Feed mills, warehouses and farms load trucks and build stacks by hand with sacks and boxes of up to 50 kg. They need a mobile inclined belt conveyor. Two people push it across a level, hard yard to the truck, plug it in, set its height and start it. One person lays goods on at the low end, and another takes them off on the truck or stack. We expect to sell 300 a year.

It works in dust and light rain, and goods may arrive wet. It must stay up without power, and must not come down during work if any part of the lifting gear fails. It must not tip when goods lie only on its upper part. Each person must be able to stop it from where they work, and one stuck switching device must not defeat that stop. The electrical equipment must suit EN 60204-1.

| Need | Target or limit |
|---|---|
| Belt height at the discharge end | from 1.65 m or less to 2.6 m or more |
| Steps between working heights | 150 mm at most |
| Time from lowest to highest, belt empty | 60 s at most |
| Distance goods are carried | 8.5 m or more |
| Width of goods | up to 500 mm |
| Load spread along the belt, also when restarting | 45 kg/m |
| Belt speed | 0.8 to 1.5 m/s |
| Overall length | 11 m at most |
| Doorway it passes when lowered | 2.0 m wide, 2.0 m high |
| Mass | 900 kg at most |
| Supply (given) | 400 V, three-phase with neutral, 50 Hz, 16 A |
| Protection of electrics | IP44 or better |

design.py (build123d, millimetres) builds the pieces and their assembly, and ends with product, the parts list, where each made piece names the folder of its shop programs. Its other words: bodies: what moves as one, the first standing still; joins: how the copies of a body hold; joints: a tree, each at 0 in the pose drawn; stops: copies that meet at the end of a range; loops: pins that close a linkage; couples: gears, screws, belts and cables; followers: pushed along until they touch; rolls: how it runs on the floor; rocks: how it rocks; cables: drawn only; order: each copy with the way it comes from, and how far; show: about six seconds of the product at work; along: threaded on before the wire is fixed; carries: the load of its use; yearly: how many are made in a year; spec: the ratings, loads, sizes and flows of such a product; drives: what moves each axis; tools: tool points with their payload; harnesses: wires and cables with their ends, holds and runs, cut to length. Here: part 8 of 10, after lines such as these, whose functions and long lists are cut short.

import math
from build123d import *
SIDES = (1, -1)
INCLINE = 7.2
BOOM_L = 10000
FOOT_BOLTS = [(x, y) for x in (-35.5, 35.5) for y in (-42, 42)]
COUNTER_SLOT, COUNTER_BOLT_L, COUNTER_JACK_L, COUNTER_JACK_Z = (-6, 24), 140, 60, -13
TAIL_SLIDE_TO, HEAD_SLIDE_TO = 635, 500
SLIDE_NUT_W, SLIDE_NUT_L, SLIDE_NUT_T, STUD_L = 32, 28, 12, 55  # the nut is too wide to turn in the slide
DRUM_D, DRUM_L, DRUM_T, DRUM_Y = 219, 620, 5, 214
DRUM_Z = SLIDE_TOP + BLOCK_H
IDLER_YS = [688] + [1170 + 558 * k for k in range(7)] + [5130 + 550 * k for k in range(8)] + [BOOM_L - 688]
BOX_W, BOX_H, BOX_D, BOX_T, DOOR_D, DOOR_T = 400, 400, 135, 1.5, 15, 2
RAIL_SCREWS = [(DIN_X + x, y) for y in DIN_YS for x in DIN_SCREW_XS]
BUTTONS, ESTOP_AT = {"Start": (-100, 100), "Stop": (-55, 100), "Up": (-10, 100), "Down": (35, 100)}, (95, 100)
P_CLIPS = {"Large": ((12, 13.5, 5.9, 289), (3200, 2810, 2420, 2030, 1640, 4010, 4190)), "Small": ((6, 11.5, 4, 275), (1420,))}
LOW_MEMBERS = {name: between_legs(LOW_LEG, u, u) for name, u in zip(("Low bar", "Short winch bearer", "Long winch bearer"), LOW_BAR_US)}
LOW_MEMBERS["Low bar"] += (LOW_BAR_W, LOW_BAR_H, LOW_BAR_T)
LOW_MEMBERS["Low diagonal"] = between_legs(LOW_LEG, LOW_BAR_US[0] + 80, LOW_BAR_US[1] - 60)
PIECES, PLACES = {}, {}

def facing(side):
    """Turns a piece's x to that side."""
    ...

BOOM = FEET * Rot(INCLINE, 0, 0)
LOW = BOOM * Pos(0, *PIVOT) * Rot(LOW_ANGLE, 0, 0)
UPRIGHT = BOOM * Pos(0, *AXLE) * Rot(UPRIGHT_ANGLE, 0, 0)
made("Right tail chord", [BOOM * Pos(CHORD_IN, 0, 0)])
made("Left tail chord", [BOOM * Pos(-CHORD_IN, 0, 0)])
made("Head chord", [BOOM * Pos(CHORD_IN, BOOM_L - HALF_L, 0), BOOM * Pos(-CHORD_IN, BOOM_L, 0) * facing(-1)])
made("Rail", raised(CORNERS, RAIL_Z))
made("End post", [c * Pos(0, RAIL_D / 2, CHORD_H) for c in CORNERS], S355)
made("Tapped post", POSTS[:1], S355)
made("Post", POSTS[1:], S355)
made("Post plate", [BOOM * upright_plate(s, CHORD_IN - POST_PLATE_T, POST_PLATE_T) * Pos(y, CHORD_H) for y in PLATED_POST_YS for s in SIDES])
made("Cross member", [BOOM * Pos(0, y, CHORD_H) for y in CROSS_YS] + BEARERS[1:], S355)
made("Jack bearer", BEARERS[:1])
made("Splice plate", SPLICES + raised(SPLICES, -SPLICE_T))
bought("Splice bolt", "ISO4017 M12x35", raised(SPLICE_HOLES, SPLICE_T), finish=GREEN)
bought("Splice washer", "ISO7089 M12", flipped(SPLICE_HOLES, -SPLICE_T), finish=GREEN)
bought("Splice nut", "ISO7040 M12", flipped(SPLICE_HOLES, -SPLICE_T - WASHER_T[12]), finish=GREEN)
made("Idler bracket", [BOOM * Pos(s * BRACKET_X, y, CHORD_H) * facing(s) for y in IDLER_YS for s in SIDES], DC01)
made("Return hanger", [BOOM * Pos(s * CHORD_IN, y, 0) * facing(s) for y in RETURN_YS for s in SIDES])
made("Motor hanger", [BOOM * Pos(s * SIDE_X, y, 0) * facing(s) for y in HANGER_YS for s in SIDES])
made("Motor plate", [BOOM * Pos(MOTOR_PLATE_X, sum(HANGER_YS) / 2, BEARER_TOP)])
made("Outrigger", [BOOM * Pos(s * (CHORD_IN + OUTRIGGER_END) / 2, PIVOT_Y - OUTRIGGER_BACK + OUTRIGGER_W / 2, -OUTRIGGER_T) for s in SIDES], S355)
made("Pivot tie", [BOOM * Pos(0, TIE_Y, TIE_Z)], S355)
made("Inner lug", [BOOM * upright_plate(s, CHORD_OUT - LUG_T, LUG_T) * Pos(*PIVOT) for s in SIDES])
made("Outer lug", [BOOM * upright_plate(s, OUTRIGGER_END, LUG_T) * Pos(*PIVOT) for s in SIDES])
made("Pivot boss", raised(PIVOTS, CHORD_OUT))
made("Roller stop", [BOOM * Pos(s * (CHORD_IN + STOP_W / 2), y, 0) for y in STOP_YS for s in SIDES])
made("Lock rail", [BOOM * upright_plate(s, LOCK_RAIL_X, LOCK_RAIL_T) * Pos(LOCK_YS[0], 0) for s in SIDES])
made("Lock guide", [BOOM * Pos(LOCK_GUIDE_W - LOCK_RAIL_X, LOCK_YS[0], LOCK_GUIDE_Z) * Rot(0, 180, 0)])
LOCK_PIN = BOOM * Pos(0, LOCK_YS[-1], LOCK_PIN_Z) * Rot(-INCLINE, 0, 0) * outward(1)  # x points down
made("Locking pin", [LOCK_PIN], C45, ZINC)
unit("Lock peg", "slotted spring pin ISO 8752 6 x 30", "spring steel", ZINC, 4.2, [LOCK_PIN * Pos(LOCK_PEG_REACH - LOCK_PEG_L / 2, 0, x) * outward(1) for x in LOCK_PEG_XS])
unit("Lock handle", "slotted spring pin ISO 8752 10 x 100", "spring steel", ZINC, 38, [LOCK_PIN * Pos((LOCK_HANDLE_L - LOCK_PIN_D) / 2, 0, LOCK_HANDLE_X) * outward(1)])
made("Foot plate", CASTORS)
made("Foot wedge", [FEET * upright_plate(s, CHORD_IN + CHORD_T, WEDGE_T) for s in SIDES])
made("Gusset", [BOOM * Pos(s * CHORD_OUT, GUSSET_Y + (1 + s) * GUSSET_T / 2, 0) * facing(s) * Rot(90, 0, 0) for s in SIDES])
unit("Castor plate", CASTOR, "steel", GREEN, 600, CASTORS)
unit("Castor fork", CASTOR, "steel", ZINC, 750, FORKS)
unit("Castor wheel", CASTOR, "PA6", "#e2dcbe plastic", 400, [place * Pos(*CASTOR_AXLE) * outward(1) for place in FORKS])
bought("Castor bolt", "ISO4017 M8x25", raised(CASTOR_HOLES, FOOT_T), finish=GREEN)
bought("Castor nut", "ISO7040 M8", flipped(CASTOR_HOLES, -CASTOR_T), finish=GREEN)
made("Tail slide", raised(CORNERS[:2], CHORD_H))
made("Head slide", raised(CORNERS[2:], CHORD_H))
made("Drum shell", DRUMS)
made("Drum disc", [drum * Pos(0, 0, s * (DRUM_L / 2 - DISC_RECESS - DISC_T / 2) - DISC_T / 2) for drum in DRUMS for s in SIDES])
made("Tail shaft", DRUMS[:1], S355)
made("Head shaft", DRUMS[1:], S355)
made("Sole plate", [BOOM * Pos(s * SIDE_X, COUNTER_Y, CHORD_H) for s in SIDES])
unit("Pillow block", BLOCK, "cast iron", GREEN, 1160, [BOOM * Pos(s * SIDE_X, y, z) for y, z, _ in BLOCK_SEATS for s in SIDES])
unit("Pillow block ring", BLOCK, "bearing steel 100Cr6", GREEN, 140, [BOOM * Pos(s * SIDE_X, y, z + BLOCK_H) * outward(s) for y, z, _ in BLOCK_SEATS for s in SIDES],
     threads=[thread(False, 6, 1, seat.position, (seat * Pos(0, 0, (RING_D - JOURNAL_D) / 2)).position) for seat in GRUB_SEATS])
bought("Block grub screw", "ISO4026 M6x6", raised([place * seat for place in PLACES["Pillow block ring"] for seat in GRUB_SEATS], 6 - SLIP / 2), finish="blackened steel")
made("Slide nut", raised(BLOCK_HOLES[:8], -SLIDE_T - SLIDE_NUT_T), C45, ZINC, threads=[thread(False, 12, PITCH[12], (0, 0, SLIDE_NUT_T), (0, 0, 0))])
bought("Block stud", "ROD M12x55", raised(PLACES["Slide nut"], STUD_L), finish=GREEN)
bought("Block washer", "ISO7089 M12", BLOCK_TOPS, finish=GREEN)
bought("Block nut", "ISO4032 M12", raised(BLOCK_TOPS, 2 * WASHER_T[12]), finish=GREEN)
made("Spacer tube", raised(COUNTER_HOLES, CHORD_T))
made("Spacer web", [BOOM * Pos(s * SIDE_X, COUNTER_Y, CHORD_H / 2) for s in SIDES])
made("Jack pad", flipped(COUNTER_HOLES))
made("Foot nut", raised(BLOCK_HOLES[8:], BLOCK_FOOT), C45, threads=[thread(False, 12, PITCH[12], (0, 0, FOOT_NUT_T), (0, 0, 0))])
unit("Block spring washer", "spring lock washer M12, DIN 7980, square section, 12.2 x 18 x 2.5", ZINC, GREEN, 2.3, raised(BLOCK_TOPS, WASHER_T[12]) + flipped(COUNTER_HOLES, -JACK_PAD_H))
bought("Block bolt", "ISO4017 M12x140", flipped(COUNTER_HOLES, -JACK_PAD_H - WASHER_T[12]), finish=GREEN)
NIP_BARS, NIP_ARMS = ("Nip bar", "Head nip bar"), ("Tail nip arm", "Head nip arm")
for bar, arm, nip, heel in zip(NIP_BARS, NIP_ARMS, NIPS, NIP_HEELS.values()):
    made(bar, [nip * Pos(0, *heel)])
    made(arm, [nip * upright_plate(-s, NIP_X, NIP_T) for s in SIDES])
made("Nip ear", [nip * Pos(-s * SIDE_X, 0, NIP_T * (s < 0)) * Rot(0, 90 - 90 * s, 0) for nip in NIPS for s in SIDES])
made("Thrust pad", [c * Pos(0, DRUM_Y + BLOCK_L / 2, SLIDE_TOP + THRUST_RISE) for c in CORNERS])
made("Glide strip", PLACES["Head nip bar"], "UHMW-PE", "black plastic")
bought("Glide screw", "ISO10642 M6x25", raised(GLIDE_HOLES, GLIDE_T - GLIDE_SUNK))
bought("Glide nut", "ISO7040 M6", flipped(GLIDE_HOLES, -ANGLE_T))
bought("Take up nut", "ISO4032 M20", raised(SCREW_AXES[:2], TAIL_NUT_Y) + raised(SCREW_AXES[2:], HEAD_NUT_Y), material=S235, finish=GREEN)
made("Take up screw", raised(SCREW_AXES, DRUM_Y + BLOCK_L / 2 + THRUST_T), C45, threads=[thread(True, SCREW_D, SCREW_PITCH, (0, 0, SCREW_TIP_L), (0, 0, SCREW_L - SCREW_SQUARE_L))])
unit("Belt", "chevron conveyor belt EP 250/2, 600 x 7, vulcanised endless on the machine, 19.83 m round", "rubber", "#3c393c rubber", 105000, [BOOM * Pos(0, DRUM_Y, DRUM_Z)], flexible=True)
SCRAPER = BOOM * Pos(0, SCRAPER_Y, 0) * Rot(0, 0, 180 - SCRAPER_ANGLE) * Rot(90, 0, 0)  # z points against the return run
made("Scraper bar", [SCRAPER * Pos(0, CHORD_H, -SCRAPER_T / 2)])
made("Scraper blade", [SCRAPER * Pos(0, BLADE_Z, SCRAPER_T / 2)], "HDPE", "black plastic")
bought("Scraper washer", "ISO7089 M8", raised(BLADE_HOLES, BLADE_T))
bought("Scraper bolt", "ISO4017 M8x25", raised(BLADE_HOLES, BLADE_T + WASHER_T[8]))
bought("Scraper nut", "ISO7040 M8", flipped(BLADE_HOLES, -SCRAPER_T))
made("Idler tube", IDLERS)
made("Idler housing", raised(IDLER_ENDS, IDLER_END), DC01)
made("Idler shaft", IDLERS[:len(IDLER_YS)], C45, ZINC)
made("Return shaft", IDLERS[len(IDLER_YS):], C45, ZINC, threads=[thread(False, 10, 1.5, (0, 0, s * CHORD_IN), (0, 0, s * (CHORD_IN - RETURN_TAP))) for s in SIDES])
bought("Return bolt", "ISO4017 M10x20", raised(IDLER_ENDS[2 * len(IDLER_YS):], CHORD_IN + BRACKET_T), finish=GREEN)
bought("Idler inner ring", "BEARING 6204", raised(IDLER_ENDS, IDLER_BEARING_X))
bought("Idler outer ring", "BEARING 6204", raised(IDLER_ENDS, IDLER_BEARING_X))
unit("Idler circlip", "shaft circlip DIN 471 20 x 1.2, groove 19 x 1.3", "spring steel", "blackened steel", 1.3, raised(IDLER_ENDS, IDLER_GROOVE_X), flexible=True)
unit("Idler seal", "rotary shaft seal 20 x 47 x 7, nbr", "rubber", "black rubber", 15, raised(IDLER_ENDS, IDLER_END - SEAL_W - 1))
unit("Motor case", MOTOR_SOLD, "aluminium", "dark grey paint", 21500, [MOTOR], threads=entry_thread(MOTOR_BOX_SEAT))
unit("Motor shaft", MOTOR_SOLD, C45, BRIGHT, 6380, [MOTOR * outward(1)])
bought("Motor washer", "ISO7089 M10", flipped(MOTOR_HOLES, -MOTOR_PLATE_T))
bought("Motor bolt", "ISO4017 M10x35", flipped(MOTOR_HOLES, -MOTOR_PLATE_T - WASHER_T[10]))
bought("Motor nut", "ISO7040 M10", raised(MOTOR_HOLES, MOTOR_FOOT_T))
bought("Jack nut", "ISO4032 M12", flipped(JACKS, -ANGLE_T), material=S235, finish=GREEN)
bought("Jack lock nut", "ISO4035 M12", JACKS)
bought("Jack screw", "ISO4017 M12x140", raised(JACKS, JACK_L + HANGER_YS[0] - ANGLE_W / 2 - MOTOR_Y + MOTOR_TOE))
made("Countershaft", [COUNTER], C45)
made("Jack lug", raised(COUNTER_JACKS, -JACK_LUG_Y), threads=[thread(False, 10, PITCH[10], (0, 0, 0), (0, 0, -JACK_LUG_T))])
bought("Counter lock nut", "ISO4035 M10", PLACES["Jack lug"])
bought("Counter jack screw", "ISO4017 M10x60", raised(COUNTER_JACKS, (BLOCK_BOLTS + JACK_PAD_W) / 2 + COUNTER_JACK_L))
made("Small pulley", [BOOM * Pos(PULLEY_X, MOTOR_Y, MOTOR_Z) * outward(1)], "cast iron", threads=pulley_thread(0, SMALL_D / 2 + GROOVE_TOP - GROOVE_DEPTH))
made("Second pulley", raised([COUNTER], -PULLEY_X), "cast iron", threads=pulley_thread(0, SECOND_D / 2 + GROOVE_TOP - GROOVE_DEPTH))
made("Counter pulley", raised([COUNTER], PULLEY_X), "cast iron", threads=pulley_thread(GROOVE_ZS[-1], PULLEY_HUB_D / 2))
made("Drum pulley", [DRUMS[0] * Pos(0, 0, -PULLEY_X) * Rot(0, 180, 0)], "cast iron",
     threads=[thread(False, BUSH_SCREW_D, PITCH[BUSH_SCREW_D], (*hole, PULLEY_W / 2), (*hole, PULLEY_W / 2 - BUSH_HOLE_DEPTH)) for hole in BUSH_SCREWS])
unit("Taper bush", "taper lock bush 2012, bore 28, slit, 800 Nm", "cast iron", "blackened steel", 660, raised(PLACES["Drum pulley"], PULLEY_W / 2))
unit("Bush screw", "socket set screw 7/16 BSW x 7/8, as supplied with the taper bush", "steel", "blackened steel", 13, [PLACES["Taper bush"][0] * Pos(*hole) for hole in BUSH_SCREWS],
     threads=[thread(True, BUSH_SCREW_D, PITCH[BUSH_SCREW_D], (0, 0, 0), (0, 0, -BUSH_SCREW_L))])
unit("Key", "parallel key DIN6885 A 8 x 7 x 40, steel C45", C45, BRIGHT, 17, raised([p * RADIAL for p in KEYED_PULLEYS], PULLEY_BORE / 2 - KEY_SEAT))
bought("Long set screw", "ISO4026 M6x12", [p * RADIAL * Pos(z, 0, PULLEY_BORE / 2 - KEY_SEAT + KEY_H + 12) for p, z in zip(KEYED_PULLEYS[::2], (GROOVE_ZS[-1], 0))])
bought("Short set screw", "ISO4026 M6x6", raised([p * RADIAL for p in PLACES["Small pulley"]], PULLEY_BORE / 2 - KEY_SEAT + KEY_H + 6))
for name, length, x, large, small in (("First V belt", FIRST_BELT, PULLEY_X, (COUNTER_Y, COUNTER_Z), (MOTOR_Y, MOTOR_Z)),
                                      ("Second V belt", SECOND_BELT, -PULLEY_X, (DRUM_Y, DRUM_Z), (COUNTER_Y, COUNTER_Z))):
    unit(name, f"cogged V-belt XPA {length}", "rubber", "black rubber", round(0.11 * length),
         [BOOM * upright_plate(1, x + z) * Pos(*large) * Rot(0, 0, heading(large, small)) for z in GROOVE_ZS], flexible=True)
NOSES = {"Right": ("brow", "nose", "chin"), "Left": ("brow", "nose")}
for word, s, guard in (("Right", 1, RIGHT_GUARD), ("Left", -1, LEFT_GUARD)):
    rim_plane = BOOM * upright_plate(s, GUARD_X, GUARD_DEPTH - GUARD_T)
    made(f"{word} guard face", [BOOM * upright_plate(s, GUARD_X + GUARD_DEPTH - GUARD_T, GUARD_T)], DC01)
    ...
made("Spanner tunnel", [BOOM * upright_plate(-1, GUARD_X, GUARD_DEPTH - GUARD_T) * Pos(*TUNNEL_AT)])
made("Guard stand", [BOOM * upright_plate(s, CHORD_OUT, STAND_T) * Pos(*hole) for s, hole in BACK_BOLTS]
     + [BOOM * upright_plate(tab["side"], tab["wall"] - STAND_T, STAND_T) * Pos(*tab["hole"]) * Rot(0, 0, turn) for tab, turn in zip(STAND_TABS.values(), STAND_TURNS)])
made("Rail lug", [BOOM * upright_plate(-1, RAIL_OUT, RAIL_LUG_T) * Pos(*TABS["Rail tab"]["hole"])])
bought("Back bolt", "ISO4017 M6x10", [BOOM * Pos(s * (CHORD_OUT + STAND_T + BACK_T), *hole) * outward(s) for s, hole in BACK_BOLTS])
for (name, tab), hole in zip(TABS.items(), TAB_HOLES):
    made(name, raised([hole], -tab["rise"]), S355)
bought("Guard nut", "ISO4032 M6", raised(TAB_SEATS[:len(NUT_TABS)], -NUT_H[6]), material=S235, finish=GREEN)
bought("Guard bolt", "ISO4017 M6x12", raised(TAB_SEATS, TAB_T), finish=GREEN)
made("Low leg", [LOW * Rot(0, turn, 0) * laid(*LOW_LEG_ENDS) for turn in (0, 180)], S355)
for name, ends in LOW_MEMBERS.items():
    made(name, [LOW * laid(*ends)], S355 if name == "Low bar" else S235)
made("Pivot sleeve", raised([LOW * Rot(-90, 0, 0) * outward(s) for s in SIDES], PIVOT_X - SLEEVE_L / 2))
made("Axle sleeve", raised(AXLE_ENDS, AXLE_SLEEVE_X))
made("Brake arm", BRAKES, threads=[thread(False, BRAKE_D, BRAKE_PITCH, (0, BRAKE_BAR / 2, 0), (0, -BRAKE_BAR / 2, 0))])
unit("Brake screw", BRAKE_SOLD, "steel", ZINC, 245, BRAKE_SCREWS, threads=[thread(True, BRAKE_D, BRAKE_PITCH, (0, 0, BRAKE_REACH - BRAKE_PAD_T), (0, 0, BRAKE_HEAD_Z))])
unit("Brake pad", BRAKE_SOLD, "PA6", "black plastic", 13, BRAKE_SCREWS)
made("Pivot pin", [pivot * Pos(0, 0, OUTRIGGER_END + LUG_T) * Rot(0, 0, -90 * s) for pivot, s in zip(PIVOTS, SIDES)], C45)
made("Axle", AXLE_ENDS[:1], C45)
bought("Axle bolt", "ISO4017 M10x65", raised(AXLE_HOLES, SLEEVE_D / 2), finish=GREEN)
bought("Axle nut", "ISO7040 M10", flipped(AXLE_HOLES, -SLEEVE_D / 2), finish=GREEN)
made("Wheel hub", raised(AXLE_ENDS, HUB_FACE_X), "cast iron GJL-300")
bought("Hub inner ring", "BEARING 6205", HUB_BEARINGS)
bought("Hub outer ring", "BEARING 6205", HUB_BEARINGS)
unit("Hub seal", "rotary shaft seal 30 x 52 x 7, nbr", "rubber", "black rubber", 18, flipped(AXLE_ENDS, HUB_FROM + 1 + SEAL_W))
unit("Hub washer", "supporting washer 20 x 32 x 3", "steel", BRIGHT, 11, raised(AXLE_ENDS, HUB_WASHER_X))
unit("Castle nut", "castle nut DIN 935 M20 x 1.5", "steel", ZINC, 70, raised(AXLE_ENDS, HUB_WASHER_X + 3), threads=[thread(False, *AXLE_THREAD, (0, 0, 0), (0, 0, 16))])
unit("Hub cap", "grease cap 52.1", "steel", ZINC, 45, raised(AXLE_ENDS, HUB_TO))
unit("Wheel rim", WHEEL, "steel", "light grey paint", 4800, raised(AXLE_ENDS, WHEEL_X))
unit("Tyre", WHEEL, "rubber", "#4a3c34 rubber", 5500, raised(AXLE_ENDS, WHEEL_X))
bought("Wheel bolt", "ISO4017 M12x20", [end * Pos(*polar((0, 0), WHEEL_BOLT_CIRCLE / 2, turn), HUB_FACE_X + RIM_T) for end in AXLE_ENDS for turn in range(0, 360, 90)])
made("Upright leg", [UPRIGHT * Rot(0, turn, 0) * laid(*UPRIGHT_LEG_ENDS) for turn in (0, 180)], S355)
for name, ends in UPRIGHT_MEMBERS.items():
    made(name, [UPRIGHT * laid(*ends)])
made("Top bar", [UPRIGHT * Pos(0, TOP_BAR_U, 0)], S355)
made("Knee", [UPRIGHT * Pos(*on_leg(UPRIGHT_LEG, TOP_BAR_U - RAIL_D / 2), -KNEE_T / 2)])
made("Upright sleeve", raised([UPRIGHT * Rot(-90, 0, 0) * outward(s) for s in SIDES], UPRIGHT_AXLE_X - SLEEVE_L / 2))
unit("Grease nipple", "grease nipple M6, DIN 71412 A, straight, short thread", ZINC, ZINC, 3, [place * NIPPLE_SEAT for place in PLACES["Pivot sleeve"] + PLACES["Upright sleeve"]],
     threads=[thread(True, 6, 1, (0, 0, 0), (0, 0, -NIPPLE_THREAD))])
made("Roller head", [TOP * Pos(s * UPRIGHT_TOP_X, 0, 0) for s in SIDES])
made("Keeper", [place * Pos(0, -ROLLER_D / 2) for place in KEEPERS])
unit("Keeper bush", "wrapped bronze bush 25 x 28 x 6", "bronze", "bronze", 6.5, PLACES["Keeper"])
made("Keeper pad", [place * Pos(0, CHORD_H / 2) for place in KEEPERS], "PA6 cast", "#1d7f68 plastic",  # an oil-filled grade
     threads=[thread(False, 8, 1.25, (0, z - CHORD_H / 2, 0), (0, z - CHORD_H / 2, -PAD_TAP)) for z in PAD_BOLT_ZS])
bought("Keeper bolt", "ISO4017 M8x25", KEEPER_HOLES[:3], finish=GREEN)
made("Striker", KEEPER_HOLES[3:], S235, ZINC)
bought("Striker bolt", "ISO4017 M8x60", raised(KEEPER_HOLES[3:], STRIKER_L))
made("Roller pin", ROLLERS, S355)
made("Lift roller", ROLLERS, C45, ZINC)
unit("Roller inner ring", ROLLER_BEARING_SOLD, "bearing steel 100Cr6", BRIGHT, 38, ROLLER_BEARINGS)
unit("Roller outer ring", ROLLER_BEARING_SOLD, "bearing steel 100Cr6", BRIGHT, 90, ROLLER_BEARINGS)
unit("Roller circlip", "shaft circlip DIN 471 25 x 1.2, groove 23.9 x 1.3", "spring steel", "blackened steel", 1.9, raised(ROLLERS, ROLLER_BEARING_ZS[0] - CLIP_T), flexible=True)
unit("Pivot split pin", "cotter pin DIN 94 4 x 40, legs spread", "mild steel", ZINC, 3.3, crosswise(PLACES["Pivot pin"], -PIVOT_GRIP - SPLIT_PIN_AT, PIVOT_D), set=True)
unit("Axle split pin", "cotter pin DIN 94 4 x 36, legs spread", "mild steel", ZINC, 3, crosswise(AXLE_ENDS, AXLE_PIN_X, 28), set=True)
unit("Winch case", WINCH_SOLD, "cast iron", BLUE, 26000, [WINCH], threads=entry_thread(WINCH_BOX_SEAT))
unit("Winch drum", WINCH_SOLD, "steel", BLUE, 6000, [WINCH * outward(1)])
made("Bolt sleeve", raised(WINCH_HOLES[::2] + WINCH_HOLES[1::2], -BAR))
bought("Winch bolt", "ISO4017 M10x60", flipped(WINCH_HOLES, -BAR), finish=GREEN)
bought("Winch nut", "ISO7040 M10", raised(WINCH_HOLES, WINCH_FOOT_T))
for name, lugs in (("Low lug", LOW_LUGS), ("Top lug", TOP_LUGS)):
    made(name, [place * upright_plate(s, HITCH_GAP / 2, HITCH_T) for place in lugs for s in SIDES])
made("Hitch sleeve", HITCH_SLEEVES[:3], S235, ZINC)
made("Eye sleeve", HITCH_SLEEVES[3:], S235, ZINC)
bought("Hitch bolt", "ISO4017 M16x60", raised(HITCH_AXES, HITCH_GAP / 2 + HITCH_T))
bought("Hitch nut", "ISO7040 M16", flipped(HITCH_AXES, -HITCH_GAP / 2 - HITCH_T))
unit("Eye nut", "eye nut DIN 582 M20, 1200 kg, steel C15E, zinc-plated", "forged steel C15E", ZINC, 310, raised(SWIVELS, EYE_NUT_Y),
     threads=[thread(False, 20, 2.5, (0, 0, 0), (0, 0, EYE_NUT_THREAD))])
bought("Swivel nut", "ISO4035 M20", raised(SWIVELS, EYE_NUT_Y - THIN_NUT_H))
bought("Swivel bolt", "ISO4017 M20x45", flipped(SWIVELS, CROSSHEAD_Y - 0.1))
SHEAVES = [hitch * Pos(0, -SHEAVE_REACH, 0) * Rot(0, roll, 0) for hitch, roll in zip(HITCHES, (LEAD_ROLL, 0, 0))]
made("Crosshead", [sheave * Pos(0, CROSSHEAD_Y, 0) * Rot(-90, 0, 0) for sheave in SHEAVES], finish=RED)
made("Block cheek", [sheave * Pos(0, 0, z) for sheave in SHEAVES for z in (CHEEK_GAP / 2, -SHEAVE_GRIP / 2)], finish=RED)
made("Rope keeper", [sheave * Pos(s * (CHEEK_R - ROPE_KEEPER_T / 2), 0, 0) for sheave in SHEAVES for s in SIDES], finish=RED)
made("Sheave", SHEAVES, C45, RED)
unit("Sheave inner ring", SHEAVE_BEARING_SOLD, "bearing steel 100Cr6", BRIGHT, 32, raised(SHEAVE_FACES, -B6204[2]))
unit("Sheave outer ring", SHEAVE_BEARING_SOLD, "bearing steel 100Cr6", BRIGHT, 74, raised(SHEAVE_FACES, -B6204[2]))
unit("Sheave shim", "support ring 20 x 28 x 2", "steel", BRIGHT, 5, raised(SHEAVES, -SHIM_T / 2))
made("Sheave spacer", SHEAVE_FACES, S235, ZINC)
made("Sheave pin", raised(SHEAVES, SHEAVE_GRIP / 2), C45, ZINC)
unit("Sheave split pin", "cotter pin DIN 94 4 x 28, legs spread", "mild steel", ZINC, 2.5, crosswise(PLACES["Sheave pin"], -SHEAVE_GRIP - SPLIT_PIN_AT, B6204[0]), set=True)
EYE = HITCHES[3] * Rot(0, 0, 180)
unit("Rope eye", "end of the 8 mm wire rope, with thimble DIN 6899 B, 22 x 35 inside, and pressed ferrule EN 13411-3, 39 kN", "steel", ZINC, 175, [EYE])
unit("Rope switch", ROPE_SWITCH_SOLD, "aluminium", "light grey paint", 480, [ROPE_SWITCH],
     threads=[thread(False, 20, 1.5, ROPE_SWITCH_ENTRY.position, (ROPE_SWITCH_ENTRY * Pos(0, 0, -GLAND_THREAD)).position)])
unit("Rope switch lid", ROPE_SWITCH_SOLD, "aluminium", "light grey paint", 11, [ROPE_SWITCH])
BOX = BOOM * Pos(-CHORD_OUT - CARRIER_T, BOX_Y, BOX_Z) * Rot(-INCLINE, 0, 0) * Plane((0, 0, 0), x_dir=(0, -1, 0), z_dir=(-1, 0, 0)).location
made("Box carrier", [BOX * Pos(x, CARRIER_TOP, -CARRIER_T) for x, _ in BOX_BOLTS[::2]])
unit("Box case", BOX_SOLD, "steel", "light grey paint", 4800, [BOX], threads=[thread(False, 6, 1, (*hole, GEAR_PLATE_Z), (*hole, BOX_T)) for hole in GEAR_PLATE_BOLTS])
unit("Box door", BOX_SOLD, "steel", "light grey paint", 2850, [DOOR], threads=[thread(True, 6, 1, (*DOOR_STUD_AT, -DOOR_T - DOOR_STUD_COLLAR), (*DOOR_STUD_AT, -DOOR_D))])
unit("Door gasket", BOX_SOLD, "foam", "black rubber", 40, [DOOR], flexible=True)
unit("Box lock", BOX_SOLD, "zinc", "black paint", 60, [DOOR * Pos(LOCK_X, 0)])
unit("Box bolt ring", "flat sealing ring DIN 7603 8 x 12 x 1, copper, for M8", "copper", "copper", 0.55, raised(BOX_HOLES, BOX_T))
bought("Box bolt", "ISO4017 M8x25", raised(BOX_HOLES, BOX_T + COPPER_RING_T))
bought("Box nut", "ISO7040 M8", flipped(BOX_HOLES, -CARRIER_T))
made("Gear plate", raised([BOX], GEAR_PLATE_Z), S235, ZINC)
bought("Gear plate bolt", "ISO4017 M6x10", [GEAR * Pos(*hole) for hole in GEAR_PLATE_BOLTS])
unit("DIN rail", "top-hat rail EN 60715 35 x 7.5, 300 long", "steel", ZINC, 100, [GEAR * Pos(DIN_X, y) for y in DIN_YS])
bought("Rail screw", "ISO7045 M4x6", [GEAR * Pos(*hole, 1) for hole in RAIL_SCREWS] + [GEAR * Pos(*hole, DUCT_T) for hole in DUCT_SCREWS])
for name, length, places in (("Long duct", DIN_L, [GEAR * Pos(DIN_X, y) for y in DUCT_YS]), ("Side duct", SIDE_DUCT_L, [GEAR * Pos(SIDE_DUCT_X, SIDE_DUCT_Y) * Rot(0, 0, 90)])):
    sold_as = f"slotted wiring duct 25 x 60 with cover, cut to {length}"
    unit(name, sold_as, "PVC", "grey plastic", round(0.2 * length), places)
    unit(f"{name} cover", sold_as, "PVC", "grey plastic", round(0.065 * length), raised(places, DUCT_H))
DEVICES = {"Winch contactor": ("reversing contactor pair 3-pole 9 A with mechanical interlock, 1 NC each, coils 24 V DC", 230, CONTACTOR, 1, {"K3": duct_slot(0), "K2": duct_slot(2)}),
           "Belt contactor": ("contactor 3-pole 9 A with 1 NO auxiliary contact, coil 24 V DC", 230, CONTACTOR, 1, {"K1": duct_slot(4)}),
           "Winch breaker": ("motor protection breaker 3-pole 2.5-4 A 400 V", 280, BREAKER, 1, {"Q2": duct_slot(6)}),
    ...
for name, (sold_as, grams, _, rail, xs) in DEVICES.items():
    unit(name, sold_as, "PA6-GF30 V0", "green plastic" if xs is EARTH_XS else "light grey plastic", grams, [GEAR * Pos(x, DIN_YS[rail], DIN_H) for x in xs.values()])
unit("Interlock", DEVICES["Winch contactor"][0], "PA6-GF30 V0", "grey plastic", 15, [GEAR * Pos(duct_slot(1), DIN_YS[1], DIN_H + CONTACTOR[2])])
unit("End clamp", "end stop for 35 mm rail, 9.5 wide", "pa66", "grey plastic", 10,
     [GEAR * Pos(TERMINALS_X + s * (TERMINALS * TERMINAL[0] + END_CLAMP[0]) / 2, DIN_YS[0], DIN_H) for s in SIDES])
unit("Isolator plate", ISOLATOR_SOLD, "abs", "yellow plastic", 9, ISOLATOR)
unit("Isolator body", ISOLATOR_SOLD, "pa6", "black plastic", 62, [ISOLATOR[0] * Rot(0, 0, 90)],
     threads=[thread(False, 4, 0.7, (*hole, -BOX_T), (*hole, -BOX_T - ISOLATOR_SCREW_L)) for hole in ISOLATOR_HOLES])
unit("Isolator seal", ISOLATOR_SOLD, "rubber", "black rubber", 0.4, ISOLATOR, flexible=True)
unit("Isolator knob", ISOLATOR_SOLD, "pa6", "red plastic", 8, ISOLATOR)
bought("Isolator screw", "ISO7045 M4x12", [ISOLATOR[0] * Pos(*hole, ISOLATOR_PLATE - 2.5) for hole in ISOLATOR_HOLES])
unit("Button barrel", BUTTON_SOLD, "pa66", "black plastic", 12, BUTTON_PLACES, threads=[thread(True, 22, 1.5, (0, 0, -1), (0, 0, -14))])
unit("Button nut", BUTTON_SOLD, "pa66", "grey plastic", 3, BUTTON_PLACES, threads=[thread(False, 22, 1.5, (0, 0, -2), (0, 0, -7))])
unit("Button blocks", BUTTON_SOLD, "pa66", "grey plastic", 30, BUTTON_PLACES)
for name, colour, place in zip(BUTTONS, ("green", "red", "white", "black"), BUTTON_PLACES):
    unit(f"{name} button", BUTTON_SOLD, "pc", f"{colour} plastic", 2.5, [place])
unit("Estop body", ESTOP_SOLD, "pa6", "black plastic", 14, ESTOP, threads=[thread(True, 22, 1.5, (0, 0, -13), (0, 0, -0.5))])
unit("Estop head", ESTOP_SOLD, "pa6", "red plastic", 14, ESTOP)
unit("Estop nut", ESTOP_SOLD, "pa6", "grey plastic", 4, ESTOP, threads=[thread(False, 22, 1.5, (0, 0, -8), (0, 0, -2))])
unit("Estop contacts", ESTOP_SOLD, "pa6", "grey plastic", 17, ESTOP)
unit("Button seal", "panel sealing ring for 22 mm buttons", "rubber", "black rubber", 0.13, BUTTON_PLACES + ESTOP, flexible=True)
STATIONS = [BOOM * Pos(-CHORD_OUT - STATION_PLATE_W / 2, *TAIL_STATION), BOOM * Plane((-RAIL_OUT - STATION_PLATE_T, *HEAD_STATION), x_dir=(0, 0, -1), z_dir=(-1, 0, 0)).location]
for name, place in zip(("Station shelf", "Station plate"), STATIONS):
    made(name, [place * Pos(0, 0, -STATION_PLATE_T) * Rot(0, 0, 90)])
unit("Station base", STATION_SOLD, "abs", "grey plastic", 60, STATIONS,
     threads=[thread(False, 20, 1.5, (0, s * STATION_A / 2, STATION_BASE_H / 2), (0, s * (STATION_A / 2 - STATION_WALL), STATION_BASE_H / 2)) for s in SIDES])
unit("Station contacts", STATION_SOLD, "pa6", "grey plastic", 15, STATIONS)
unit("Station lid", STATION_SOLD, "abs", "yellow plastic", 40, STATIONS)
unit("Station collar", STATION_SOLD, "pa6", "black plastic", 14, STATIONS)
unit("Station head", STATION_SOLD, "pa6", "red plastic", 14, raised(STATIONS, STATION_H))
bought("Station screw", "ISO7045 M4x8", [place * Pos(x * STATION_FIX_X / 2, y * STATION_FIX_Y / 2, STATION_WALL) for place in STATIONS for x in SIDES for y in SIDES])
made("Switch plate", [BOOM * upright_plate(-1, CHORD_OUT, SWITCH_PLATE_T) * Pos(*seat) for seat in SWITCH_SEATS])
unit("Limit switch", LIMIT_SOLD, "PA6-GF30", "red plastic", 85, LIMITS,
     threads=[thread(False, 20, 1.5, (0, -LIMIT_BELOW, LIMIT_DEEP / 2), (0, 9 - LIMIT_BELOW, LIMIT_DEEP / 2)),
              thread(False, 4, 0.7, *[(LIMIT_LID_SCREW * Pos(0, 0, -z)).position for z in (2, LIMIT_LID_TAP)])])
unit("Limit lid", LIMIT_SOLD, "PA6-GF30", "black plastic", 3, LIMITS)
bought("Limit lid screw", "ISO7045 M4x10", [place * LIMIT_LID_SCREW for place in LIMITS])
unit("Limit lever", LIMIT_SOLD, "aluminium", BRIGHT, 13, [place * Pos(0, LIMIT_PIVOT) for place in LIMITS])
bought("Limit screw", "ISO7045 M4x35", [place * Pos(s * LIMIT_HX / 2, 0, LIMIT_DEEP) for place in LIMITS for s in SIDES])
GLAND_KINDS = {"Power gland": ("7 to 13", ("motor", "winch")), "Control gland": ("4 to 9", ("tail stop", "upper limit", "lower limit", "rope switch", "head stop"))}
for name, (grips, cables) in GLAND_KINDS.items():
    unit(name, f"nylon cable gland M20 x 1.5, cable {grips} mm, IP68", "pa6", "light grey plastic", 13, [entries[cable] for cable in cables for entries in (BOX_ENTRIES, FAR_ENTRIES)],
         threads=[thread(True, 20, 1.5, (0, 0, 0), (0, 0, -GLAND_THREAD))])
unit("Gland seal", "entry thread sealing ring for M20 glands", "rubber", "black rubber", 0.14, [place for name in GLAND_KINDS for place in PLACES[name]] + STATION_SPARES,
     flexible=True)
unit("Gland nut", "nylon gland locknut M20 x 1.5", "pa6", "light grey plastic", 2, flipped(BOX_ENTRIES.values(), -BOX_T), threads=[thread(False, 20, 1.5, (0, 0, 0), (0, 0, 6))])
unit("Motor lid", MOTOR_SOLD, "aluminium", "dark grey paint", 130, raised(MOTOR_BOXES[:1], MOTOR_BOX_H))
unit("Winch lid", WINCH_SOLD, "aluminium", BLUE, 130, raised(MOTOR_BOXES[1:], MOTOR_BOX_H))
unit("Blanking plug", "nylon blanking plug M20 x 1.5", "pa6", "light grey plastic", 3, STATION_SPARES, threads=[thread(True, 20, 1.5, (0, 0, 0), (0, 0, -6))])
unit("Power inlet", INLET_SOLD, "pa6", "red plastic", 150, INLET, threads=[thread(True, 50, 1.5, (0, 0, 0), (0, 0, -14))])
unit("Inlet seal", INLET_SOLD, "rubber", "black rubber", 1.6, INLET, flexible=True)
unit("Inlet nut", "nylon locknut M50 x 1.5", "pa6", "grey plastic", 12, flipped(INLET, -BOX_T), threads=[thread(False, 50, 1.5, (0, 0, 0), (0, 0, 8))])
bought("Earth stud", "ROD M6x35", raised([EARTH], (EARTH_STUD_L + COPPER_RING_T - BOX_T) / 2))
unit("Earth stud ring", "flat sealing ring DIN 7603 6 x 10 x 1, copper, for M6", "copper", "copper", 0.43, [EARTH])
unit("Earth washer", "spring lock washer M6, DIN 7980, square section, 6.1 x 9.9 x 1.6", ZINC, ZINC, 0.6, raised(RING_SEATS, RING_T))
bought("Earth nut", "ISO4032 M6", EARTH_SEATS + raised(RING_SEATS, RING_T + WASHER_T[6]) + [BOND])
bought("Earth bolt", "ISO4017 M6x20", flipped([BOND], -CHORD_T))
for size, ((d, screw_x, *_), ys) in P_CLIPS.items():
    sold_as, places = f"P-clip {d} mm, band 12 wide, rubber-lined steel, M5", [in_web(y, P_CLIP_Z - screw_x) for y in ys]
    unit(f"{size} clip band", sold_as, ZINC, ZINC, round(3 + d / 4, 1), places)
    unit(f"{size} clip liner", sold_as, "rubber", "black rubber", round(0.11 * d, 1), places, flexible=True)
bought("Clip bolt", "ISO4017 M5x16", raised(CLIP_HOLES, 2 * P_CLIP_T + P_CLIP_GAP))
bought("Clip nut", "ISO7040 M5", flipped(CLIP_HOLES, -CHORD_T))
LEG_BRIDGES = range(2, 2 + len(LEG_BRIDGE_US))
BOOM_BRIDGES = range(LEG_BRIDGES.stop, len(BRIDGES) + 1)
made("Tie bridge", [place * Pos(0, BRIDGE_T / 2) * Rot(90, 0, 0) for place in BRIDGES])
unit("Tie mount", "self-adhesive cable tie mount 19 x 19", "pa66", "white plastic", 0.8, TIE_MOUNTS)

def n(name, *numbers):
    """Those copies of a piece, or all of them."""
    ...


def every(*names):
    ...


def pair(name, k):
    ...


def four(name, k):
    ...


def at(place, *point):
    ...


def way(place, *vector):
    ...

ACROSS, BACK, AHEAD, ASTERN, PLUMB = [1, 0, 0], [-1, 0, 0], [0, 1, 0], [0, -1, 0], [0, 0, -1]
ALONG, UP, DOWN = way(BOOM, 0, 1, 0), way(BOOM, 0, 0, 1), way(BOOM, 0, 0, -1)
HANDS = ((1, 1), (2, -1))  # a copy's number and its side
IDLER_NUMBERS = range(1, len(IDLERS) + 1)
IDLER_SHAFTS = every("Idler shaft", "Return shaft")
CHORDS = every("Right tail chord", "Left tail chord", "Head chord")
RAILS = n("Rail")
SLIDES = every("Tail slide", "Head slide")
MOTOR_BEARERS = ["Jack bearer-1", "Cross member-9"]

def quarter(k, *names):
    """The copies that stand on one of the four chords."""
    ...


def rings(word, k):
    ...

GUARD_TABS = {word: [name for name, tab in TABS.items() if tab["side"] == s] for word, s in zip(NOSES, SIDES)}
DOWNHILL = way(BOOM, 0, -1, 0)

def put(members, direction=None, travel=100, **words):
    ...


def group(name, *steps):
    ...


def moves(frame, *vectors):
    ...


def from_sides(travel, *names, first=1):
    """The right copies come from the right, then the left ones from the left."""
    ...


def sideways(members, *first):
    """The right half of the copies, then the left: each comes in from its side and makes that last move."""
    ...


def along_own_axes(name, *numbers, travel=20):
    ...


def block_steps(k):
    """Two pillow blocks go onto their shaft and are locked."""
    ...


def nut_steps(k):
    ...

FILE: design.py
def hitch_steps(member, k, side):
    """A block or the rope's eye comes between its lugs from that side of the frame, and is bolted."""
    nut = [way(PLACES["Hitch nut"][k - 1], 0, 0, 25), [100 * part for part in side]]
    return [put([member], side, 200), *along_own_axes("Hitch bolt", k, travel=62), put(n("Hitch nut", k), path=nut)]


def half_steps(half):
    """One half of the boom in its jig."""
    ks = (2 * half, 2 * half + 1)
    both = lambda *names: [copy for k in ks for copy in quarter(k, *names)]
    return [put([CHORDS[ks[0]]]), put(four("Cross member", half + 1), BACK), put([CHORDS[ks[1]]], BACK),
            put(both("Tapped post", "Post", "End post", "Idler bracket", "Sole plate") + [SLIDES[k] for k in ks], UP), put(both("Take up nut", "Post plate"), UP, 300),
            put(both("Return hanger", "Motor hanger", "Jack lug", "Outrigger", "Lock rail"), DOWN), put(pair("Splice plate", half + 1), way(BOOM, 0, 1 - 2 * half, 0)),
            put([RAILS[k] for k in ks], UP)]


def drum_steps(k, end, slide_end, guard_lift):
    """The shaft is longer than the rails are apart, so the drum is swung round as it is lowered. Its bearings and its nip guard come from the sides."""
    spots = {nut: (end.inverse() * place).position for nut, place in zip(four("Slide nut", k), PLACES["Slide nut"][4 * k - 4:])}
    return [*[put([nut], path=moves(end, (0, slide_end + SLIDE_NUT_L / 2 + 1 - spots[nut].Y, 0), (spots[nut].X / 2, 0, 0))) for nut in sorted(spots, key=lambda nut: spots[nut].Y)],
            put([f"@drum {k}"], UP, 300, lead=-900, at=at(end, 60, DRUM_Y + 5, DRUM_Z)), *block_steps(k),
            put([f"@nip guard {k}"], path=[*moves(end, (0, 66, 0), (0, 0, guard_lift)), [800, 0, 0]]), *sideways(four("Block stud", k), 0, 0, 40), *nut_steps(k)]


order = []
for k, name, lining in ((1, "Tail shaft", []), (2, "Head shaft", [put(n("Glide strip"), UP), put(n("Glide screw"), UP), put(n("Glide nut"), DOWN)])):
    order += [group(f"drum {k}", put(n("Drum shell", k)), *from_sides(60, "Drum disc", first=2 * k - 1), put(n(name), BACK, 800)),
              group(f"nip guard {k}", put(n(NIP_BARS[k - 1])), *from_sides(60, NIP_ARMS[k - 1]), *from_sides(60, "Nip ear", first=2 * k - 1),
                    *from_sides(60, "Thrust pad", first=2 * k - 1), *lining)]
order += [*half_steps(0), put(n("Foot wedge"), PLUMB), put(n("Foot plate"), PLUMB), *from_sides(100, "Gusset"),
          put(MOTOR_BEARERS, DOWN), put(n("Tie bridge", 1), ALONG), put(n("Motor plate"), path=moves(BOOM, (0, 0, 50), (-200, 0, 0), (0, 600, 0), (0, 0, -200))),
          put(n("Jack nut"), UP), put(n("Scraper bar"), DOWN), *[put(quarter(k - 1, "Guard stand", "Guard nut", "Rail lug"), [s, 0, 0]) for k, s in HANDS], put(n("Pivot tie"), DOWN),
          put(n("Inner lug"), DOWN), put(n("Pivot boss"), DOWN), *from_sides(100, "Outer lug"), put(quarter(1, "Box carrier", "Station shelf"), BACK), put(n("Tie bridge", *BOOM_BRIDGES[:2]), ACROSS),
          group("head half", *half_steps(1), put(every("Roller stop", "Lock guide"), DOWN),
                put(n("Tie bridge", *BOOM_BRIDGES[2:-2]), ACROSS), put(quarter(3, "Switch plate", "Station plate") + n("Tie bridge", *BOOM_BRIDGES[-2:]), BACK)), put(["@head half"], ALONG),
          *sideways(n("Splice bolt"), 0, -40, 0), *sideways(n("Splice washer"), 0, 25, 0), *sideways(n("Splice nut"), 0, 25, 0),
          put(every("Castor plate", "Castor fork", "Castor wheel"), PLUMB),
          *[put(four("Castor bolt", k), path=[[0, 0, 40], [200 * s, 0, 0]]) for k, s in HANDS],
          *[put([nut], path=[[0, 0, -16], [2 * x, 2 * y, 0]]) for nut, (x, y) in zip(n("Castor nut"), 2 * FOOT_BOLTS)],
          *drum_steps(1, BOOM, TAIL_SLIDE_TO, 70), *drum_steps(2, BOOM * Pos(0, BOOM_L, 0) * facing(-1), HEAD_SLIDE_TO, 5)]
for k, axle in zip(IDLER_NUMBERS, IDLER_SHAFTS):
    first = 2 * k - 1
    route = ((0, 0, 23), (0, 80, 0), (0, 0, -70), (800, 0, 0)) if k <= len(IDLER_YS) else ((0, 0, -400),)
    order += [group(f"idler {k}", put(n("Idler tube", k)), *from_sides(50, "Idler housing", first=first), put([axle], ACROSS, 700),
                    *from_sides(70, "Idler inner ring", "Idler outer ring", first=first), *from_sides(60, "Idler circlip", first=first), *from_sides(60, "Idler seal", first=first)),
              put([f"@idler {k}"], path=moves(BOOM, *route))]
for k, s in HANDS:
    order += [group(f"spacer {k}", put(n("Spacer web", k)), put(pair("Spacer tube", k), UP)), put([f"@spacer {k}"], [s, 0, 0])]
order += [*[put(n("Return bolt")[k - 1::2], path=moves(BOOM, (22 * s, 0, 0), (0, 0, -400))) for k, s in HANDS],
          put(n("Countershaft"), ACROSS, 900), *block_steps(3), *sideways(n("Foot nut"), 0, 0, 3),
          put(n("Jack pad"), DOWN), put(four("Block spring washer", 3), DOWN), put(n("Block bolt"), DOWN, COUNTER_BOLT_L + 10),
          put(pair("Take up screw", 1), ALONG, 160), put(pair("Take up screw", 2), DOWNHILL, 118),
          put(n("Scraper blade"), path=moves(BOOM, (0, 0, 60), (0, 150, 0), (800, 0, 0))),
          *[put(n(f"Scraper {part}"), path=[way(SCRAPER, 0, 0, 30 * s), *moves(BOOM, (0, 0, 50), (0, 250, 0), (800, 0, 0))]) for part, s in (("washer", 1), ("bolt", 1), ("nut", -1))],
          put(n("Belt"), in_place="threaded"),
          put(every("Motor case", "Motor shaft"), path=moves(BOOM, (0, 70, 0), (400, 0, 0))), put(n("Motor nut"), UP, 6), put(n("Motor washer"), DOWN), put(n("Motor bolt"), DOWN),
          *[put(members, [s, 0, 0]) for word, (k, s) in zip(NOSES, HANDS) for members in (n(f"{word} guard back"), pair("Back bolt", k))],
          put(n("Key"), ALONG, 30), put(["Small pulley-1", "Counter pulley-1"], ACROSS), put(every("Second pulley", "Drum pulley"), BACK),
          put(n("Taper bush"), BACK), put(n("Bush screw"), BACK),
          put(every("Long set screw", "Short set screw"), ALONG, 150), put(every("First V belt", "Second V belt"), in_place="wound"),  # endless, and laid in slack
          put(every("Counter lock nut", "Jack lock nut"), DOWNHILL), put(every("Counter jack screw", "Jack screw"), DOWNHILL)]
for (word, tabs), (k, s) in zip(GUARD_TABS.items(), HANDS):
    order += [group(f"{word} guard", put(n(f"{word} guard face")), *[put(n(f"{word} guard {rim}"), [-s, 0, 0]) for rim in ("skirt", "top", *NOSES[word])],
                    put(every(*tabs) + quarter(k - 1, "Spanner tunnel"), [-s, 0, 0])),
              put([f"@{word} guard"], [s, 0, 0], 200), put(quarter(k - 1, "Guard bolt"), [s, 0, 0], 150)]
LOW_UP, LOW_DOWN, UPRIGHT_UP = way(LOW, 0, 0, 1), way(LOW, 0, 0, -1), way(UPRIGHT, 0, 0, 1)
for k, s in HANDS:
    out, back = [s, 0, 0], [-s, 0, 0]
    order += [group(f"lift roller {k}", put(n("Lift roller", k)), put(rings("Roller", 2 * k - 1), back), put(rings("Roller", 2 * k), out)),
              group(f"hub {k}", put(n("Wheel hub", k)), put(rings("Hub", 2 * k - 1), back), put(rings("Hub", 2 * k), out), put(n("Hub seal", k), back))]
for k, sheave in enumerate(SHEAVES, 1):
    above, below, hitch_side, rope_side = moves(sheave, (0, 0, 1), (0, 0, -1), (0, 1, 0), (0, -1, 0))
    order += [group(f"sheave {k}", put(n("Sheave", k)), *[put(members, below) for members in (rings("Sheave", 2 * k), n("Sheave spacer", 2 * k))],
                    *[put(members, above) for members in (n("Sheave shim", k), rings("Sheave", 2 * k - 1), n("Sheave spacer", 2 * k - 1))]),
              group(f"block {k}", put(n("Crosshead", k)), put(n("Block cheek", 2 * k - 1), above), put(n("Block cheek", 2 * k), below),
                    *[put([keeper], way(sheave, s, 0, 0)) for keeper, s in zip(pair("Rope keeper", k), SIDES)],
                    put(n("Swivel bolt", k), rope_side, 260), put(n("Swivel nut", k), hitch_side), put(n("Eye nut", k), hitch_side),
                    put([f"@sheave {k}"], rope_side, 200), put(n("Sheave pin", k), above), put(n("Sheave split pin", k), path=moves(sheave, (0, 40, 0), (0, 0, -100))),
                    put(n("Hitch sleeve", k), ACROSS))]
order += [
    *[group(f"{word.lower()} bar", put(n(f"{word} bar")), *[put(pair(f"{word} lug", k), [s, 0, 0], 600) for k, s in HANDS]) for word in ("Low", "Top")],
    group("low frame", put(["Low leg-1"]), put(["@low bar"], LOW_UP), put(every(*LOW_MEMBERS)[1:], LOW_UP), put(["Low leg-2"], BACK), put(n("Pivot sleeve"), way(LOW, 0, -1, 0)),
          put(n("Axle sleeve"), way(LOW, 0, 1, 0)), put(n("Bolt sleeve") + n("Tie bridge", *LEG_BRIDGES), LOW_UP), *from_sides(100, "Brake arm")),
    group("upright", put(["Upright leg-1"]), put(["@top bar"], UPRIGHT_UP), put(every("Bottom bar", "Middle bar"), UPRIGHT_UP), put(["Upright leg-2"], BACK),
          put(every("Lower brace", "Upper brace"), UPRIGHT_UP), put(every("Lower brace foot", "Lower brace top", "Knee"), UPRIGHT_UP),
          put(n("Upright sleeve"), way(UPRIGHT, 0, -1, 0)), put(n("Roller head"), way(UPRIGHT, 0, 1, 0)),
          *[put(n(name, k), [-s, 0, 0], 130) for k, s in HANDS for name in ("Keeper", "Keeper bush", "Roller pin")],
          *hitch_steps("@block 1", 1, UPRIGHT_UP), *hitch_steps("@block 3", 3, UPRIGHT_UP),
          *[put(members, [-s, 0, 0], 130) for k, s in HANDS for members in ([f"@lift roller {k}"], n("Roller circlip", k))]),
    put(["@low frame"], DOWN, 300), *from_sides(150, "Pivot pin"), put(n("Pivot split pin"), DOWN),
    put(["@upright"], path=moves(BOOM, (0, 0, -300))), *sideways(n("Keeper pad"), 0, 80, 0),
    put(pair("Keeper bolt", 1), ACROSS), put(["Keeper bolt-3", "Striker-1"], BACK), put(n("Striker bolt"), BACK),
    put(pair("Grease nipple", 1), LOW_DOWN), put(pair("Grease nipple", 2), way(UPRIGHT, 0, 0, -1)),
    put(n("Axle"), ACROSS, 1700), put(n("Axle bolt"), way(LOW, 0, 1, 0)), put(n("Axle nut"), path=moves(LOW, (0, -20, 0), (0, 0, -100))),
    put(n("Brake screw"), way(LOW, 0, -1, 0)), put(n("Brake pad"), way(LOW, 0, 1, 0)),
    *[put([f"@hub {k}"], [s, 0, 0], 150) for k, s in HANDS], *from_sides(60, "Hub washer"), *from_sides(60, "Castle nut"),
    *[put(n("Axle split pin", k), way(PLACES["Axle split pin"][k - 1], 0, 0, 1)) for k, _ in HANDS], *from_sides(60, "Hub cap"), *from_sides(150, "Wheel rim", "Tyre"),
    *[put(four("Wheel bolt", k), [s, 0, 0]) for k, s in HANDS],
    put(every("Winch case", "Winch drum"), path=moves(LOW, (0, 0, 10), (700, 0, 0))),
    *[put(n("Winch nut", k, k + 2), path=moves(LOW, (0, 0, 5), (0, -40 * s, 0), (600, 0, 0))) for k, s in HANDS], put(n("Winch bolt"), LOW_DOWN),
    group("rope eye", put(n("Rope eye")), put(n("Eye sleeve"), ACROSS)),
    *hitch_steps("@block 2", 2, LOW_DOWN), *hitch_steps("@rope eye", 4, LOW_DOWN),  # the rope's plain end is then reeved, and fixed in the winch drum
    put(n("Rope switch"), way(EYE, 0, 1, 0), 150),
    group("locking pin", put(n("Locking pin")), put(every("Lock peg", "Lock handle"), PLUMB)),
    put(["@locking pin"], BACK, 800, turn={"at": at(LOCK_PIN), "axis": BACK, "angle": 180 - INCLINE}),
]
ON_RAILS = sorted(((place.position.Y, copy) for name in (*DEVICES, "End clamp") for copy, place in zip(n(name), PLACES[name])), reverse=True)
CLIP_PIECES = [f"{size} clip {part}" for size in P_CLIPS for part in ("band", "liner")]
order += [
    group("gear plate", put(n("Gear plate")), put(n("DIN rail"), BACK), put(four("Rail screw", 1), BACK), *[put([copy], ASTERN, 320) for _, copy in ON_RAILS], put(n("Interlock"), BACK),
          put(n("Long duct"), BACK), put(n("Side duct"), BACK), put(n("Rail screw")[len(RAIL_SCREWS):], BACK)),
    put(n("Box case"), BACK), put(n("Box bolt ring"), BACK, 200), put(n("Box bolt"), BACK, 200), put(n("Box nut"), ACROSS, 20),
    put(["@gear plate"], BACK, 200), put(n("Gear plate bolt"), BACK, 200),
    put(every("Power inlet", "Inlet seal"), ASTERN), put(n("Inlet nut"), AHEAD, 32), put(n("Earth stud"), ASTERN), put(n("Earth stud ring"), ASTERN),
    put(n("Earth bolt"), ACROSS, 25), *along_own_axes("Earth nut", 1, 2, 7), put(n("Tie mount", 1), ASTERN, 20),
    put(every("Limit switch", "Limit lever"), BACK, 30), put(n("Limit screw"), BACK), put(every("Station base", "Station contacts"), BACK), *along_own_axes("Station screw", travel=30),
    *[step for name in ("Gland seal", *GLAND_KINDS, "Gland nut", "Blanking plug") for step in along_own_axes(name)],
    put(every(*CLIP_PIECES), BACK), put(n("Clip bolt"), BACK), put(n("Clip nut"), ACROSS, 20), put(n("Long duct cover"), BACK), put(n("Side duct cover"), BACK),
    put(every("Isolator plate", "Isolator seal", "Isolator knob"), ASTERN), put(n("Isolator body"), path=moves(BOX, (-10, 0, 0), (0, 0, 5), (0, -50, 0), (-20, 0, 0), (0, 0, BOX_D))), put(n("Isolator screw"), ASTERN),  # wired before it is fixed
    *along_own_axes("Earth washer", 1, 2, 4), *along_own_axes("Earth nut", 3, 4, 6),
    group("door", put(every("Box door", "Door gasket", "Box lock")), put(n("Button seal"), BACK),
          put(every("Button barrel", *[f"{name} button" for name in BUTTONS], "Estop body", "Estop head"), BACK),
          put(every("Button nut", "Estop nut"), ACROSS), put(every("Button blocks", "Estop contacts") + n("Tie mount")[1:], ACROSS)),
    put(["@door"], BACK), *along_own_axes("Earth washer", 3), *along_own_axes("Earth nut", 5),
    *[put([f"Station {part}-{k}" for part in ("lid", "collar", "head")], path=[way(place, 0, 0, 20), [-100, 0, 0]]) for k, place in enumerate(STATIONS, 1)],
    put(n("Limit lid"), BACK), put(n("Limit lid screw"), BACK), *along_own_axes("Motor lid"), *along_own_axes("Winch lid"),
    put(n("Rope switch lid"), way(EYE, 0, 0, -1), 20),
]

# ---- Wiring
# Supply: 400 V, three phases, neutral and earth, 16 A, from the inlet through the main switch Q0. Both motors lie behind the main contactor K0.
# Belt motor with its brake, 3 kW: breaker Q1 and contactor K1. Winch motor with its brake, 1.5 kW: breaker Q2 and the reversing pair K2, K3.
# Control, 24 V DC, fed ahead of K0: breaker F1, power supply G1, then in series the emergency stops at tail and head, phase relay K4,
# the emergency stop on the door, the upper limit switch and the rope switch's overload contact.
# That chain feeds K0, Start and Up, so each of its contacts cuts the power twice, and still does if one contactor has welded.
# K4 stays open on a supply with two phases swapped, on which the winch would run past its limit switches.
# Start latches K1; Stop drops it, and so does Q1A when Q1 trips.
# Up and Down hold K2 and K3, which are locked against each other mechanically, by the other button's break contact and by the other contactor's.
# Down is fed ahead of the upper limit, through the lower limit and the slack-rope contact. Through the diode V1 it also closes K0,
# so that the boom can come off the upper limit or an overload, unless K2 has welded.
BELT_AMPS, WINCH_AMPS, CONTROL_AMPS = 6.6, 3.7, 0.4
CORE_BEND_Y, SHARED_BUNDLE, TRUNK_D, SPUR_D = 158, 12, 22, 14
PHASES = (("L1", "U", "brown"), ("L2", "V", "black"), ("L3", "W", "grey"))
FEED_WIRE, MOTOR_WIRE, EARTH_WIRE, CONTROL_WIRE = "2.5 mm2 black", "1.5 mm2 black", "2.5 mm2 green-yellow", "0.75 mm2 blue"
